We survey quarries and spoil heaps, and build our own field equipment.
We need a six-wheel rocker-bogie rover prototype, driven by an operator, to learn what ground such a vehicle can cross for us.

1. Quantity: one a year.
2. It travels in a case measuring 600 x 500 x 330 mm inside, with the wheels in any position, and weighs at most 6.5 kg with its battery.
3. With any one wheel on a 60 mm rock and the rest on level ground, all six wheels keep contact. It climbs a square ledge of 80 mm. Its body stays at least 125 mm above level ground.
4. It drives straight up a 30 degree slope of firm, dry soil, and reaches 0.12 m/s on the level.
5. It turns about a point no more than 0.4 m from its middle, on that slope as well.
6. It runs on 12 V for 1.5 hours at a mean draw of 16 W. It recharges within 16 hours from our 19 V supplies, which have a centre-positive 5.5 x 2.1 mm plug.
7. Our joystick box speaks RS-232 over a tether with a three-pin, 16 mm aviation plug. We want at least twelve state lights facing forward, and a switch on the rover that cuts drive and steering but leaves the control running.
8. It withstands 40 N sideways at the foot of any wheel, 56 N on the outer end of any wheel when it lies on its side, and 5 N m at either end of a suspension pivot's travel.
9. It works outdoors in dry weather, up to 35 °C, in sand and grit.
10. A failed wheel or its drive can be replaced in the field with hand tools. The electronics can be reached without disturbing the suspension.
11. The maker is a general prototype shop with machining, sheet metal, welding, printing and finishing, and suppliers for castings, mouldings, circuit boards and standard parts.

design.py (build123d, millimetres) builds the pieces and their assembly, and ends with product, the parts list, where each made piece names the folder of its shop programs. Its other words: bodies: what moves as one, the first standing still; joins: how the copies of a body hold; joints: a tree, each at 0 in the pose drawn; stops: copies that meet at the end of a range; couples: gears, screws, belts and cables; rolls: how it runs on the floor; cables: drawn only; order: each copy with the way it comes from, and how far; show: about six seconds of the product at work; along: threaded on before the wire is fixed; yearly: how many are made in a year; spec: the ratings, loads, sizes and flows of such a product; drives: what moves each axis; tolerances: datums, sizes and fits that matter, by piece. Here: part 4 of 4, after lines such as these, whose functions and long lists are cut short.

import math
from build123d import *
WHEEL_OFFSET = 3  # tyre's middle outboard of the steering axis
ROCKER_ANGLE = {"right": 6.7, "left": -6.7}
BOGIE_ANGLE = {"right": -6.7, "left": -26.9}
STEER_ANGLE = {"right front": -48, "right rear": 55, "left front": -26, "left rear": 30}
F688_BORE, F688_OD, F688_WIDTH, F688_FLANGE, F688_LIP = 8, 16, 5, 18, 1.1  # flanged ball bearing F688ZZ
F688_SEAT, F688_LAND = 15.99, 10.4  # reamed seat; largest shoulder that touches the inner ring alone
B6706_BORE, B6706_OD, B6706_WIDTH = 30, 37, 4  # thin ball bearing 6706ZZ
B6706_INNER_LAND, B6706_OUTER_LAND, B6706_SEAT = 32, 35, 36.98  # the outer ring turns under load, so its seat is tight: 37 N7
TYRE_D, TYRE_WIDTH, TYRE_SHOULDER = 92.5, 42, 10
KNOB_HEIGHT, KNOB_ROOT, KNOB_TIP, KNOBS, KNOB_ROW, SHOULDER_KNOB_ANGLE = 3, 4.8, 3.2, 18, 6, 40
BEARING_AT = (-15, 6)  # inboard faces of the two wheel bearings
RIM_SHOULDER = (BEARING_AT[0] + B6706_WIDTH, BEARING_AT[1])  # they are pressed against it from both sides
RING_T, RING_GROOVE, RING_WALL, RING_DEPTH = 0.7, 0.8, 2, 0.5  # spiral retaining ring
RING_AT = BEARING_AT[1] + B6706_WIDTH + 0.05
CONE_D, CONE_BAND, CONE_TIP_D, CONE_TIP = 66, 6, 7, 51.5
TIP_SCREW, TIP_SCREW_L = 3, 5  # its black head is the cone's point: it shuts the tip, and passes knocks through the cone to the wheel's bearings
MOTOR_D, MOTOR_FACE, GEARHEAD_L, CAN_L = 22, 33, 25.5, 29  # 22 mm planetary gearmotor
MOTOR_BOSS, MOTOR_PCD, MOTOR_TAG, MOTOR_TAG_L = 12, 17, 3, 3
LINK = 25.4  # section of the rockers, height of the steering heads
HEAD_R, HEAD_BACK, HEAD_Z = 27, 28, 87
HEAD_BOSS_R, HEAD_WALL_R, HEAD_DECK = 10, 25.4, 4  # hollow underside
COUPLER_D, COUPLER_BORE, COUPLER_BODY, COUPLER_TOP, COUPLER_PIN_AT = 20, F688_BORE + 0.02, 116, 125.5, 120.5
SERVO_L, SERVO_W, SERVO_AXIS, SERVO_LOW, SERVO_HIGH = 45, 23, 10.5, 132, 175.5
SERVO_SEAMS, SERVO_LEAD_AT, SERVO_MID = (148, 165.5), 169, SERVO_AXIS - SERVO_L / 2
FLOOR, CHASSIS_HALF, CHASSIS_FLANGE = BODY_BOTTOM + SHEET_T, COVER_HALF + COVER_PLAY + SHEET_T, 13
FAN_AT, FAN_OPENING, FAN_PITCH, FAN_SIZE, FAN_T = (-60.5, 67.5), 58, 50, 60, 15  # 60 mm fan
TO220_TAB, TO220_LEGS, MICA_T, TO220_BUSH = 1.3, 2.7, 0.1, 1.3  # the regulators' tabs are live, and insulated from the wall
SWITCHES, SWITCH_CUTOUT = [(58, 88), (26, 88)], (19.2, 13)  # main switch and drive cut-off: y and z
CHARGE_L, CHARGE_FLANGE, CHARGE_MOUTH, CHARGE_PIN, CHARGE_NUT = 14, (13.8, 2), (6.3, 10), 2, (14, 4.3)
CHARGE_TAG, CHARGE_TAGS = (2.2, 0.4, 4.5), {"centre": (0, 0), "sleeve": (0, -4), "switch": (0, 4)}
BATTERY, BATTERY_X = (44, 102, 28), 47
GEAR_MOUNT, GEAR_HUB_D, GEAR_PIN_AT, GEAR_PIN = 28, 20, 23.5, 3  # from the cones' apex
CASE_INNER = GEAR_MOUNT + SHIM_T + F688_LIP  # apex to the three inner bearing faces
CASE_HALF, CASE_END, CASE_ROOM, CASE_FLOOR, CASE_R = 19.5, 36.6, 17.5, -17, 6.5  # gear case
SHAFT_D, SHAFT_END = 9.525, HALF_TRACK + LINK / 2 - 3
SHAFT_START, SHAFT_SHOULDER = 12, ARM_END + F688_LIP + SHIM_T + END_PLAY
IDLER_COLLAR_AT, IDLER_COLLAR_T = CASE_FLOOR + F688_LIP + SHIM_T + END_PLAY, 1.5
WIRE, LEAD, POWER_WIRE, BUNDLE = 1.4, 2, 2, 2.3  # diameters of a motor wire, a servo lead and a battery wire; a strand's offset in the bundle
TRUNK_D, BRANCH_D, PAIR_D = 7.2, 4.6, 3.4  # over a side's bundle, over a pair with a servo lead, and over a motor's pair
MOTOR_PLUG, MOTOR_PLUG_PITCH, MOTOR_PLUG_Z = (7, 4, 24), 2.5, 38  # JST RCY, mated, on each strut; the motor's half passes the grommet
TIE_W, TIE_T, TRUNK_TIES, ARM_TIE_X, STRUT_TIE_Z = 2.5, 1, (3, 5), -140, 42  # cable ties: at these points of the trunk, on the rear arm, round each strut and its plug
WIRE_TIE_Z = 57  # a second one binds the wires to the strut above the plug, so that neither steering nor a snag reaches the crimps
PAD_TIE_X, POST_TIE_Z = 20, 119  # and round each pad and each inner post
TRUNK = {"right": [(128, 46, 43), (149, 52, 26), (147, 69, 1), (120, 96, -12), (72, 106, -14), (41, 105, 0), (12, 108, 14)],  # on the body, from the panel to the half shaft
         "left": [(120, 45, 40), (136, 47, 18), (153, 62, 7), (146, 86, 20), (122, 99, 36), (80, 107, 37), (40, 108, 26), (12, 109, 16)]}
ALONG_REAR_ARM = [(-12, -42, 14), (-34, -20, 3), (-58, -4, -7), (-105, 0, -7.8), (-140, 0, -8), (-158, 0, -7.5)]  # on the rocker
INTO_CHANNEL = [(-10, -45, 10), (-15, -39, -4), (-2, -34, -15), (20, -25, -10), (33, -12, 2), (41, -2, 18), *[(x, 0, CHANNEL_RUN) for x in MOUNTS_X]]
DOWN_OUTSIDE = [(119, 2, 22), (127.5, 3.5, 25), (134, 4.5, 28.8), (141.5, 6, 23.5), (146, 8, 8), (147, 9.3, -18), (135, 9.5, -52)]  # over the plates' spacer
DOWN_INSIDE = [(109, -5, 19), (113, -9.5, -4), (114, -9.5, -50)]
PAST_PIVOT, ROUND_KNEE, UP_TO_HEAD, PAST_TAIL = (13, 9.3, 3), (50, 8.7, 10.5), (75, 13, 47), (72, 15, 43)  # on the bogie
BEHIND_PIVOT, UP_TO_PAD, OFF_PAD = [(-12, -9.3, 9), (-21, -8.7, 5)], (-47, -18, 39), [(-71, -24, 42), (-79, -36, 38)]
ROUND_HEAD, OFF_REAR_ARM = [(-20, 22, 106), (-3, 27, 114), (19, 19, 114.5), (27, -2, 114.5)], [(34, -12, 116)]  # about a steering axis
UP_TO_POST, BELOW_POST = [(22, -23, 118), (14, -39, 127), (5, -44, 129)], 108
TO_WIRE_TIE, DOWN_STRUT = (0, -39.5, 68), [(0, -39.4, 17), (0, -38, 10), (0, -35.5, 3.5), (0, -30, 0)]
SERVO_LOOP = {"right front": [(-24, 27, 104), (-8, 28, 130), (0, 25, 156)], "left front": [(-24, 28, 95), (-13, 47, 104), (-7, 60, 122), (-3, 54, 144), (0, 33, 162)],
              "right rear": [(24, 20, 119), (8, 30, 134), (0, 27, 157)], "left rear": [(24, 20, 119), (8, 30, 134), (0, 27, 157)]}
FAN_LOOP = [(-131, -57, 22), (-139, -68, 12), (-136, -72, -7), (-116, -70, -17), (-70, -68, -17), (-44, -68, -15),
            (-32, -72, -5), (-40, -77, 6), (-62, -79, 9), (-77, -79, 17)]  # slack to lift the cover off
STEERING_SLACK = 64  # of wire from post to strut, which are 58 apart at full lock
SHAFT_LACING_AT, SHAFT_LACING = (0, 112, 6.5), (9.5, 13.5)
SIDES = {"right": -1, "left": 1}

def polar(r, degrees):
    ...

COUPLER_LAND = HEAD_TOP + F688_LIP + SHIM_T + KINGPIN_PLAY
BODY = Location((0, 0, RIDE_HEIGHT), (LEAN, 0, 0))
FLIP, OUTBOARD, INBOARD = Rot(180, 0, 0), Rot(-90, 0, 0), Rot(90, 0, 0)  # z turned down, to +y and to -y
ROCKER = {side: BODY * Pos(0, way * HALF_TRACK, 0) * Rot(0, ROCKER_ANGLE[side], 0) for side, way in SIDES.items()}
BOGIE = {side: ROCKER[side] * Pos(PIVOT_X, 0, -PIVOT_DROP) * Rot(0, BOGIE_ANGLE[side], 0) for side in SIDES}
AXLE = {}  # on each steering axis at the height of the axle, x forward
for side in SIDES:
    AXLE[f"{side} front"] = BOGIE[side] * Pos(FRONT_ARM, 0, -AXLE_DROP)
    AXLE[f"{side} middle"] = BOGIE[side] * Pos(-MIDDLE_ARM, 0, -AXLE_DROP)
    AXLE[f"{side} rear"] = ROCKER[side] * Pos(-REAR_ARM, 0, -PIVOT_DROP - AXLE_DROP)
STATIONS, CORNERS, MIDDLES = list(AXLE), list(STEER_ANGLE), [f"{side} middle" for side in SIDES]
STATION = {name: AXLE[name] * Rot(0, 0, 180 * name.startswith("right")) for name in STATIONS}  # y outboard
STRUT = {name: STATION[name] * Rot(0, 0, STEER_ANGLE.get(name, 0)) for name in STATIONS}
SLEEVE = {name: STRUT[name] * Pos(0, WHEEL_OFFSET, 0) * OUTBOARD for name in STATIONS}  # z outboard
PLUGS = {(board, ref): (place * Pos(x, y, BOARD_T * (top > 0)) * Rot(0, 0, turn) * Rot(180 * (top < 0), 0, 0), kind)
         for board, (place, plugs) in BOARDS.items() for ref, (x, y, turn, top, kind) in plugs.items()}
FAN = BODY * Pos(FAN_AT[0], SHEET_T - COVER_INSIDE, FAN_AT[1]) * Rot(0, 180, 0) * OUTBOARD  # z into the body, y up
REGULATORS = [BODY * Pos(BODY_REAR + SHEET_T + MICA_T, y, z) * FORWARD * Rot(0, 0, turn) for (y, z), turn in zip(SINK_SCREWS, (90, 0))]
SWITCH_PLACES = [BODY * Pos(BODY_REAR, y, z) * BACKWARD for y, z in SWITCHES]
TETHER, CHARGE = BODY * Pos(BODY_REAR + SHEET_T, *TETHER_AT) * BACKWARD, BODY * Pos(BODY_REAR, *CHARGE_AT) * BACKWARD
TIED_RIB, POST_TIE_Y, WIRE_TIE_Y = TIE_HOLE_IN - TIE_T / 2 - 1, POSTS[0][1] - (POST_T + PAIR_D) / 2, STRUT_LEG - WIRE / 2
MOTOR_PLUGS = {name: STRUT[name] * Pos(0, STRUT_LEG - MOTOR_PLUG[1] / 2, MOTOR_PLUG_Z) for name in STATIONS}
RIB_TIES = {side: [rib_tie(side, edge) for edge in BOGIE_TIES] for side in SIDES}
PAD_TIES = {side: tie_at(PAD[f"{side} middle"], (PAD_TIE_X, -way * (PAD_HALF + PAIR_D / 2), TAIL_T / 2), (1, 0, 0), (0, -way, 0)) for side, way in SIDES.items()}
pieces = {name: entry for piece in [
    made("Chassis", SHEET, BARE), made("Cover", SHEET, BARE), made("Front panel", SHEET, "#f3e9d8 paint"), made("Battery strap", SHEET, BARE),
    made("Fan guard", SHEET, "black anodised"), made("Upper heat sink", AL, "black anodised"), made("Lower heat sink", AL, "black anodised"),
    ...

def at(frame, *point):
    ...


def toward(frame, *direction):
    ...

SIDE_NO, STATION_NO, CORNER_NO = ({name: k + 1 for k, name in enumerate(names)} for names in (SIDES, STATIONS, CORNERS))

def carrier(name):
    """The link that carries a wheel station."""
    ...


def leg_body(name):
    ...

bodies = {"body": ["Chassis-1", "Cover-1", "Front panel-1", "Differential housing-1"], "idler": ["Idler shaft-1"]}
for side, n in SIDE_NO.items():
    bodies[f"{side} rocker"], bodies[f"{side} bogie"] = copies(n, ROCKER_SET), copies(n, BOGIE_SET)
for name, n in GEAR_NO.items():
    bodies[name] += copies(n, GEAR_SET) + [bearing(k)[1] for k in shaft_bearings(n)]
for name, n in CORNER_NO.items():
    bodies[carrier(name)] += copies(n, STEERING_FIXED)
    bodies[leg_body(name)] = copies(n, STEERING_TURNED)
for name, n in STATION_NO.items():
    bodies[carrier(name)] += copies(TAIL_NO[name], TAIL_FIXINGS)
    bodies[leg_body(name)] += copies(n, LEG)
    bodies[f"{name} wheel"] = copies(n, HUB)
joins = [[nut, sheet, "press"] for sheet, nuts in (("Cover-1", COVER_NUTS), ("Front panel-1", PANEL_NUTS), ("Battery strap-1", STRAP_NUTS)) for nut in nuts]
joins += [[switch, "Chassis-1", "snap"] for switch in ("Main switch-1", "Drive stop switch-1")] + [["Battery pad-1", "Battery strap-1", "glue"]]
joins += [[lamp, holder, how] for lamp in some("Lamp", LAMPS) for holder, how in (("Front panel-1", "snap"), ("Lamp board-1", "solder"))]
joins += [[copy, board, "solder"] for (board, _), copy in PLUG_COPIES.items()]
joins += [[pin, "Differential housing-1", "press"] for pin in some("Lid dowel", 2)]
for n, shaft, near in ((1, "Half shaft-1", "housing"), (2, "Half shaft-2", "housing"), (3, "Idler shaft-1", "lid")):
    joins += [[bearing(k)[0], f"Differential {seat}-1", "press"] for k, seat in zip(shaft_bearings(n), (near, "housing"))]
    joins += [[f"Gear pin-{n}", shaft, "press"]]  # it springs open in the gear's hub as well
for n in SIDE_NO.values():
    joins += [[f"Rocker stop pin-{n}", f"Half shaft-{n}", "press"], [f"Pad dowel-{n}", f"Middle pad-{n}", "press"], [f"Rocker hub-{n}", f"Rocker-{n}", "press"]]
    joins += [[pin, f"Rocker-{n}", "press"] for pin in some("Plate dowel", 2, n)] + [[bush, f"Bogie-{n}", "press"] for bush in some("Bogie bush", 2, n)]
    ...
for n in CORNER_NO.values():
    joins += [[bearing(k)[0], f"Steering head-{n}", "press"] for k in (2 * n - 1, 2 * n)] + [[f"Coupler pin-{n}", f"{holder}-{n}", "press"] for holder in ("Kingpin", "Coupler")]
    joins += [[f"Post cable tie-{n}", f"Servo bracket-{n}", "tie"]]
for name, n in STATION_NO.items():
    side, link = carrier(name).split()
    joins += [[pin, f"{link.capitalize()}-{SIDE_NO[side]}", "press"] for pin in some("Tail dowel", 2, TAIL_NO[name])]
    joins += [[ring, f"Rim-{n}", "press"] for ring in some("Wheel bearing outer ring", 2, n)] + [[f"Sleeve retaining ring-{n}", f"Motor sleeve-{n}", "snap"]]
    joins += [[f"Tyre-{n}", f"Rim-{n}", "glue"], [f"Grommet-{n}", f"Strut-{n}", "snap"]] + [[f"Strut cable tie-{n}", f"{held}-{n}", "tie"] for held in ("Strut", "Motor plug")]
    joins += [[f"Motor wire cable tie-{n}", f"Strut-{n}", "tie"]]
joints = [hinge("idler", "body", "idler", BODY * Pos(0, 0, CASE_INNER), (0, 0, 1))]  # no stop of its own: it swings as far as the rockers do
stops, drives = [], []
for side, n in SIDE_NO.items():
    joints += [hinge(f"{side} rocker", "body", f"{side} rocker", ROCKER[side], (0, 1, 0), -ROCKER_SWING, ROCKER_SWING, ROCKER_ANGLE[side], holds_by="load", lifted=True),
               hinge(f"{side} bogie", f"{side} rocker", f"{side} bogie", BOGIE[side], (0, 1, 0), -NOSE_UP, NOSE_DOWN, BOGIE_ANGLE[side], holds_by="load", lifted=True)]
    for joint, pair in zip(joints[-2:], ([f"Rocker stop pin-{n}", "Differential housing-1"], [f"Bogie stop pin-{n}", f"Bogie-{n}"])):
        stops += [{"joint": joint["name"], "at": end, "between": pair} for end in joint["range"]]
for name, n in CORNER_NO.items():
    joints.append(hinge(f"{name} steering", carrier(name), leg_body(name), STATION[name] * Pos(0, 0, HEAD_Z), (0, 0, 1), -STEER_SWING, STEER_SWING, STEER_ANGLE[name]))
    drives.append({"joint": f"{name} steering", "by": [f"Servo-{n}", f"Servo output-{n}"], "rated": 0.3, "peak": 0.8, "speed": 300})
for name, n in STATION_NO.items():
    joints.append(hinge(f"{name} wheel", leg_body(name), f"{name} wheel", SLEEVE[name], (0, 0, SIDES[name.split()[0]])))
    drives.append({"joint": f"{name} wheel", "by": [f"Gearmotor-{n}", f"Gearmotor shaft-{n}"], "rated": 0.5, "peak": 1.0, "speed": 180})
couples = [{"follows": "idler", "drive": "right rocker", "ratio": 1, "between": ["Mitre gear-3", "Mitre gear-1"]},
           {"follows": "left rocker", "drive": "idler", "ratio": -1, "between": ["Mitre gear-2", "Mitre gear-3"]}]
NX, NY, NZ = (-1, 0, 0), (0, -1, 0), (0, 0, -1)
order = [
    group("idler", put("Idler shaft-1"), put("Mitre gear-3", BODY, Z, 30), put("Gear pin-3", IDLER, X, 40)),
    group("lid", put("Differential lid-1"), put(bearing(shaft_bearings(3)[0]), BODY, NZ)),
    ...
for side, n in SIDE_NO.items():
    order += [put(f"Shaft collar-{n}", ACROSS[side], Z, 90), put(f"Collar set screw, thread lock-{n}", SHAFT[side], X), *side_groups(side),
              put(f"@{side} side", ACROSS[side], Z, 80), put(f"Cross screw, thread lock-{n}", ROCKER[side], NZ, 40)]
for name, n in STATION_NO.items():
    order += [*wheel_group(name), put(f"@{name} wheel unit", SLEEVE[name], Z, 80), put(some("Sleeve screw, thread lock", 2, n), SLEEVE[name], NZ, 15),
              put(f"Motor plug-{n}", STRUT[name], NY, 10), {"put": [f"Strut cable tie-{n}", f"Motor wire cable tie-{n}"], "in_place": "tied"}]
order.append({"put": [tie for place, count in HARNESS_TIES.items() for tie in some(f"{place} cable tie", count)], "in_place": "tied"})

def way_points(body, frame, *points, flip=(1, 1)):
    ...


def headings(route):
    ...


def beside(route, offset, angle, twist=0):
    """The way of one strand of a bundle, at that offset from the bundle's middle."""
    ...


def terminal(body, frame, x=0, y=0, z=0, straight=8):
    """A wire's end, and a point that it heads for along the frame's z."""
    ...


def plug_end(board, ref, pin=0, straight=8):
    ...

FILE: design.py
def cable(d, finish, start, route, end):
    route = start + route + end[::-1]
    through = [[body, [round(v, 2) for v in point], [round(v, 3) for v in heading]] for (body, point), heading in zip(route, headings(route))]
    return {"d": d, "finish": finish, "through": through[:1] + through[2:-2] + through[-1:]}


def bow(name, start, end):
    """The crown of the slack loop between a steering head and its strut; it trails aft, beside the head."""
    span, aft = end - start, Vector(toward(STRUT[name], -SIDES[name.split()[0]], -0.5, 0))
    aft -= span * aft.dot(span) / span.length ** 2
    return [(leg_body(name), (start + end) / 2 + aft.normalized() * math.sqrt(STEERING_SLACK ** 2 - span.length ** 2) / 2)]


def lacing(frame, across, high, body="body"):
    """A good two turns of cord round the frame's z axis, in an oval of these half sizes."""
    points = [(polar(across, 30 * n)[0], polar(high, 30 * n)[1], (n - 14) / 8) for n in range(29)]
    return cable(1.4, "white nylon cord", [], way_points(body, frame, *points), [])

def harness(side):
    """Three motor pairs and two servo leads, from a drive board to the wheels and servos of its side."""
    board, rocker, bogie, way = f"Drive board-{SIDE_NO[side]}", f"{side} rocker", f"{side} bogie", SIDES[side]
    on_rocker, on_bogie = (lambda *points, link=link, frame=frame: way_points(link, frame, *points, flip=(1, way)) for link, frame in ((rocker, ROCKER[side]), (bogie, BOGIE[side])))
    at_station = lambda name, *points: way_points(carrier(name), AXLE[name], *points, flip=(1, way))
    front, middle, rear = (f"{side} {place}" for place in ("front", "middle", "rear"))
    trunk = way_points("body", BODY, *TRUNK[side], flip=(1, way))
    forward, back = trunk + on_rocker(*INTO_CHANNEL), trunk + on_rocker(*ALONG_REAR_ARM)
    first_tie, second_tie, rear_tie, pad_tie = ([(bogie, place.position)] for place in (*RIB_TIES[side], PAD_TIES[side]))
    down_outside = on_rocker(*DOWN_OUTSIDE) + on_bogie(PAST_PIVOT) + first_tie + on_bogie(ROUND_KNEE) + second_tie
    down_inside = on_rocker(*DOWN_INSIDE) + on_bogie(*BEHIND_PIVOT) + rear_tie + on_bogie(UP_TO_PAD) + pad_tie + on_bogie(*OFF_PAD)
    over_post = [*UP_TO_POST, (0, POST_TIE_Y, POST_TIE_Z), (0, POST_TIE_Y, BELOW_POST)]
    motor_ways = {front: beside(forward, BUNDLE, 0) + beside(down_outside, LEAD / 2, -90) + on_bogie(UP_TO_HEAD) + at_station(front, *ROUND_HEAD, *over_post),
                  middle: beside(forward, BUNDLE, 150) + down_inside, rear: beside(back, BUNDLE, 80) + at_station(rear, *OFF_REAR_ARM, *over_post)}
    servo_ways = {front: beside(forward, BUNDLE, 220) + beside(down_outside, WIRE, 90) + on_bogie(PAST_TAIL), rear: beside(back, BUNDLE, 290)}
    wires = []
    for (name, route), ref in zip(motor_ways.items(), ("J1", "J2", "J3")):
        leg = leg_body(name)
        arrival, down = way_points(leg, STRUT[name], TO_WIRE_TIE), way_points(leg, STRUT[name], *DOWN_STRUT)
        route += (bow(name, route[-1][1], arrival[0][1]) if name in CORNERS else []) + arrival
        for pole, finish in ((-1, RED), (1, WHITE)):
            upper, lower = (terminal(leg, MOTOR_PLUGS[name] * turn, pole * MOTOR_PLUG_PITCH / 2, 0, MOTOR_PLUG[2] / 2, 4) for turn in (Location(), FLIP))
            tag = terminal(leg, SLEEVE[name] * FLIP, pole * MOTOR_TAG, 0, GEARHEAD_L + CAN_L + MOTOR_TAG_L - MOTOR_FACE, 4)
            tied = way_points(leg, STRUT[name], *[(pole * WIRE / 2, WIRE_TIE_Y, WIRE_TIE_Z + edge * TIE_W / 2) for edge in (1, -1)])
            wires.append(cable(WIRE, finish, plug_end(board, ref, pole / 2), beside(route, pole * WIRE / 2, 0, 30) + tied, upper))
            wires.append(cable(WIRE, finish, lower, [(leg, point + Vector(toward(STRUT[name], 1, 0, 0)) * pole * WIRE / 2) for _, point in down], tag))
    for (name, route), ref in zip(servo_ways.items(), ("J4", "J5")):
        lead = terminal(carrier(name), STATION[name] * Pos(0, SERVO_AXIS + 2.5, SERVO_LEAD_AT) * OUTBOARD, straight=3)
        wires.append(cable(LEAD, BROWN, plug_end(board, ref), route + at_station(name, *SERVO_LOOP[name]), lead))
    wires += [lacing(Location(Plane(trunk[k][1], z_dir=headings(trunk)[k])), TRUNK_D / 2 + 0.8, TRUNK_D / 2 + 0.8) for k in TRUNK_TIES]  # round the hanging bundle
    k = len(DOWN_OUTSIDE) - 2  # and round the branch between the pivot plates
    wires.append(lacing(Location(Plane(down_outside[k][1], z_dir=headings(down_outside)[k])), BRANCH_D / 2 + 0.4, BRANCH_D / 2 + 0.4, rocker))
    x, y, z = SHAFT_LACING_AT  # round bundle and half shaft: it keeps the rocker's pull off the plugs
    return wires + [lacing(BODY * Location(Plane((x, way * y, z), (4, way * 3, 0), (-3, way * 4, 0))), *SHAFT_LACING)]


def inside(d, finish, start, end, *points):
    return cable(d, finish, start, way_points("body", BODY, *points), end)


def pair(ref, d, ends, *points):
    """A red wire from the first pin and a black one from the last pin of a plug of the power board."""
    route, (_, ways) = way_points("body", BODY, *points), PLUGS[POWER, ref][1]
    return [cable(d, finish, plug_end(POWER, ref, (k - 0.5) * (ways - 1)), beside(route, (k - 0.5) * d, 0), end) for k, (finish, end) in enumerate(zip((RED, DARK), ends))]


RED, WHITE, BROWN, DARK, GREY = "red plastic", "white plastic", "#5a1c10 plastic", "black plastic", "grey plastic"
POWER, COMPUTER = "Power board-1", "Computer board-1"
# Rails
#   12 V: battery, power board J1, 7.5 A fuse against shorts, main switch (J2); 5.2 A if everything stalls.
#     Driving on rough ground takes 1.3 A, 16 W: wheels 6 x 0.1 A, servos 0.37 A (0.8 A at 5 V), logic 0.2 A, fan 0.13 A. That is 1.6 h on 85% of 2.5 Ah; climbing at rated torque, 2.3 A and 55 min.
#   Charging, with the main switch off: a centre-positive 19 V supply at the insulated socket. Red runs from its centre pin to J4.1, black from its sleeve to J4.2, the ground,
#     which the chassis shares. An LM317 (J9) on the rear wall holds 0.25 A, a tenth of the capacity, through a diode and the fuse, for 14 h.
#     With a flat pack it sheds 1.8 W into its heat sink, and its 1 W resistor 0.3 W.
#   12 V drive: from the main switch through the drive stop switch (J3), which cuts motors and servos; 3 A with six motors stalled, by J5 and J6 to the drive boards' J6.
#   5 V servo: a 5 A step-down converter, LM22678, on the power board, fed from the drive rail; in the same two cables. Four stalled servos take 4 A, and it then loses 3 W.
#   5 V logic: 7805 (J10) on the rear wall; 0.2 A, by J7 to the computer board's J1, with a quarter of the battery's voltage for it to measure.
# Loads
#   Wheel motors, 9 ohm, 2.3 N m/A at the wheel above 0.05 A idle, 0.27 A at rated torque: a DRV8871 each, on their side's drive board; J1 front, J2 middle, J3 rear.
#     It holds a wedged wheel to 0.49 A, which is 1 N m and 2.2 W in the winding. A red and a white wire each, tied to the strut above its plug, and from there the motor's own short leads.
#   Servos, 1 A stalled: J4 front and J5 rear of that board, a three-core lead each; their potentiometers close the loops inside them.
#   The bridges' inputs and the servos' pulses come from the computer board's J2 and J3, in a ten-core cable to each drive board's J7.
#   Fan, 0.13 A: power board J8. Lamps: two shift registers on the lamp board, from the computer board's J4. Joystick: RS-232 from the tether socket to its J5.
# Plugs in the body: battery XT30, which fits nothing else; motors VH 2, main switch VH 3, drive stop VH 4; the switches use the outer pins only, so a plug forced on another of these three closes no circuit.
#   Charger KK 2, tether KK 3, logic supply KK 4, drive supply KK 5, lamps KK 6, drive signals KK 10; fan XH 2, charge regulator XH 3, logic regulator XH 4.
cables = [
    *harness("right"), *harness("left"),
    *pair("J1", POWER_WIRE, [terminal("body", BODY * Pos(BATTERY_X - 17, BATTERY[1] / 2, FLOOR + z) * OUTBOARD, straight=5) for z in (11, 17)], (-88, 44, 27), (-50, 66, 30), (5, 68, 27), (27, 67, 8)),
    *[wire for ref, place, (y, z) in zip(("J2", "J3"), SWITCH_PLACES, SWITCHES)
      for wire in pair(ref, POWER_WIRE, [terminal("body", place * FLIP, x, 0, 20, 6) for x in (7, 0)], (-143, y - 14, 45), (-138, y - 5, z - 14))],
    *pair("J4", WIRE, [terminal("body", CHARGE * Pos(*CHARGE_TAGS[tag]) * FLIP, z=CHARGE_L + CHARGE_TAG[2]) for tag in ("centre", "sleeve")], (-113, 54, 34), (-134, 57, 51)),
    *[inside(3, GREY, plug_end(POWER, ref), terminal("body", place * Pos(0, -20, TO220_LEGS) * INBOARD), *via)
      for ref, place, via in zip(("J9", "J10"), REGULATORS, ([(-128, 36, 32), (-142, 2, 46), (-160, -26, 64), (-168, -38, 81)], [(-157, -50, 22), (-169, -73, 22)]))],
    *[inside(4, RED, plug_end(POWER, ref), plug_end(f"Drive board-{n}", "J6"), (-88, way * 10, 42), (-40, way * 26, 60), (10, way * 41, 65))
      for ref, n, way in zip(("J5", "J6"), SIDE_NO.values(), SIDES.values())],
    inside(2.6, RED, plug_end(POWER, "J7", straight=2), plug_end(COMPUTER, "J1", straight=2), (-97.5, -36, 12.5), (-91, -36, 15.2), (-84.5, -36, 12.5)),
    *pair("J8", WIRE, [terminal("body", FAN * Pos(20, -FAN_SIZE / 2, FAN_T / 2 + z) * INBOARD) for z in (-1, 1)], *FAN_LOOP),
    *[inside(4, GREY, plug_end(COMPUTER, ref), plug_end(f"Drive board-{n}", "J7"), (-28, way * 36, 30), (-8, way * 46, 37), (22, way * 45, 30))
      for ref, n, way in zip(("J2", "J3"), SIDE_NO.values(), SIDES.values())],
    inside(3, GREY, plug_end(COMPUTER, "J4"), plug_end("Lamp board-1", "J1"), (-50, 46, 55), (-20, 26, 88), (20, 4, 99)),
    inside(3, GREY, plug_end(COMPUTER, "J5"), terminal("body", TETHER * FLIP, 0, 0, 12), (-92, 28, 55), (-125, -4, 84)),
]


def steered(front, rear):
    return {f"{name} steering": (front if name.endswith("front") else rear) - drawn for name, drawn in STEER_ANGLE.items()}


def sprung(rocker, right, left):
    return {"right rocker": rocker - ROCKER_ANGLE["right"], "right bogie": right - BOGIE_ANGLE["right"], "left bogie": left - BOGIE_ANGLE["left"]}


show = [{"move": {**steered(0, 0), "roll": 40}, "seconds": 0.8},
        {"move": {"roll": 200, "left bogie": 28 - BOGIE_ANGLE["left"]}, "seconds": 1.3, "steady": True},
        {"move": {"roll": 380, **sprung(-4, -16, -4)}, "seconds": 1.3, "steady": True},
        {"move": {"roll": 560, **sprung(-4, 22, -4)}, "seconds": 1.3, "steady": True},
        {"move": {"roll": 640, **steered(45, -52), **sprung(6.7, -6.7, -10)}, "seconds": 1.3}]


def seat(face, size, *places, faces=(), pins=()):
    """A piece that seats on one face, with its round seats held to that size; faces and pins: the faces and cross holes that set an end play."""
    features = [{"at": list(place), "size": size, "ra": 0.8} for place in places] + [{"at": list(place), "place": 0.03} for place in faces]
    features += [{"at": list(place), "position": 0.1} for place in pins]
    return {"general": "ISO 2768-mK", "datums": [list(face), list(places[0])], "features": features}


JOURNAL_R, LAND_R, SHOULDER_R = F688_BORE / 2, (F688_BORE + SHAFT_D) / 4, B6706_OUTER_LAND / 2 + 0.5
tolerances = {
    "Half shaft": seat((0, LAND_R, SHAFT_SHOULDER), "h6", (0, JOURNAL_R, CASE_INNER)),
    "Idler shaft": seat((0, LAND_R, IDLER_COLLAR_AT), "h6", (0, JOURNAL_R, CASE_INNER), (0, JOURNAL_R, CASE_FLOOR)),
    "Kingpin": seat((0, LAND_R, HEAD_Z - F688_LIP), "h6", (0, JOURNAL_R, HEAD_Z), pins=[(JOURNAL_R / 2, GEAR_PIN / 2, COUPLER_PIN_AT)]),
    "Coupler": seat((0, F688_LAND / 2 - 0.5, COUPLER_LAND), "H8", (0, COUPLER_BORE / 2, COUPLER_BODY), pins=[(COUPLER_D / 2 - 2, GEAR_PIN / 2, COUPLER_PIN_AT)]),
    "Steering head": {"general": "ISO 2768-mK", "datums": [[0, HEAD_BOSS_R - 1, LINK], [0, F688_SEAT / 2, LINK / 2]], "features": [{"at": [0, HEAD_BOSS_R - 1, 0], "place": 0.05}]},
    "Motor sleeve": seat((0, B6706_INNER_LAND / 2 - 0.5, BEARING_AT[0]), "h6", *[(0, B6706_BORE / 2, z + B6706_WIDTH / 2) for z in BEARING_AT],
                         faces=[(0, (B6706_BORE - RING_DEPTH) / 2, RING_AT + RING_GROOVE)]),
    "Rim": seat((0, SHOULDER_R, RIM_SHOULDER[1]), "JS7", *[(0, B6706_SEAT / 2, z + B6706_WIDTH / 2) for z in BEARING_AT[::-1]], faces=[(0, SHOULDER_R, RIM_SHOULDER[0])]),
}
loads = [{"joint": "right rocker", "newton_metres": 5}, {"joint": "right bogie", "newton_metres": 5},  # against their stops
         {"on": "Tyre-1", "newtons": 40, "way": toward(STRUT["right front"], 0, -1, 0), "at": at(STRUT["right front"], 0, WHEEL_OFFSET, KNOB_HEIGHT - TYRE_D / 2)},  # a slide into a rock
         {"on": "Tip screw, thread lock-2", "newtons": 56, "way": toward(SLEEVE["right middle"], *NZ), "at": at(SLEEVE["right middle"], 0, 0, CONE_TIP + TIP_SCREW)}]  # the rover lies on its side

product = {
    "name": "Six-wheel rocker-bogie test rover",
    "yearly": 1,
    "pieces": pieces, "bodies": bodies, "joins": joins, "joints": joints, "stops": stops, "couples": couples, "drives": drives, "cables": cables, "order": order, "show": show,
    "tolerances": tolerances,
    "rolls": {"along": [1, 0, 0], "wheels": [[f"{name} wheel", f"Tyre-{n}"] for name, n in STATION_NO.items()]},
    "spec": {"grams": 5000, "volts": 12, "watts": 16, "run_hours": 1.5, "use": "outdoor", "loads": loads},
}
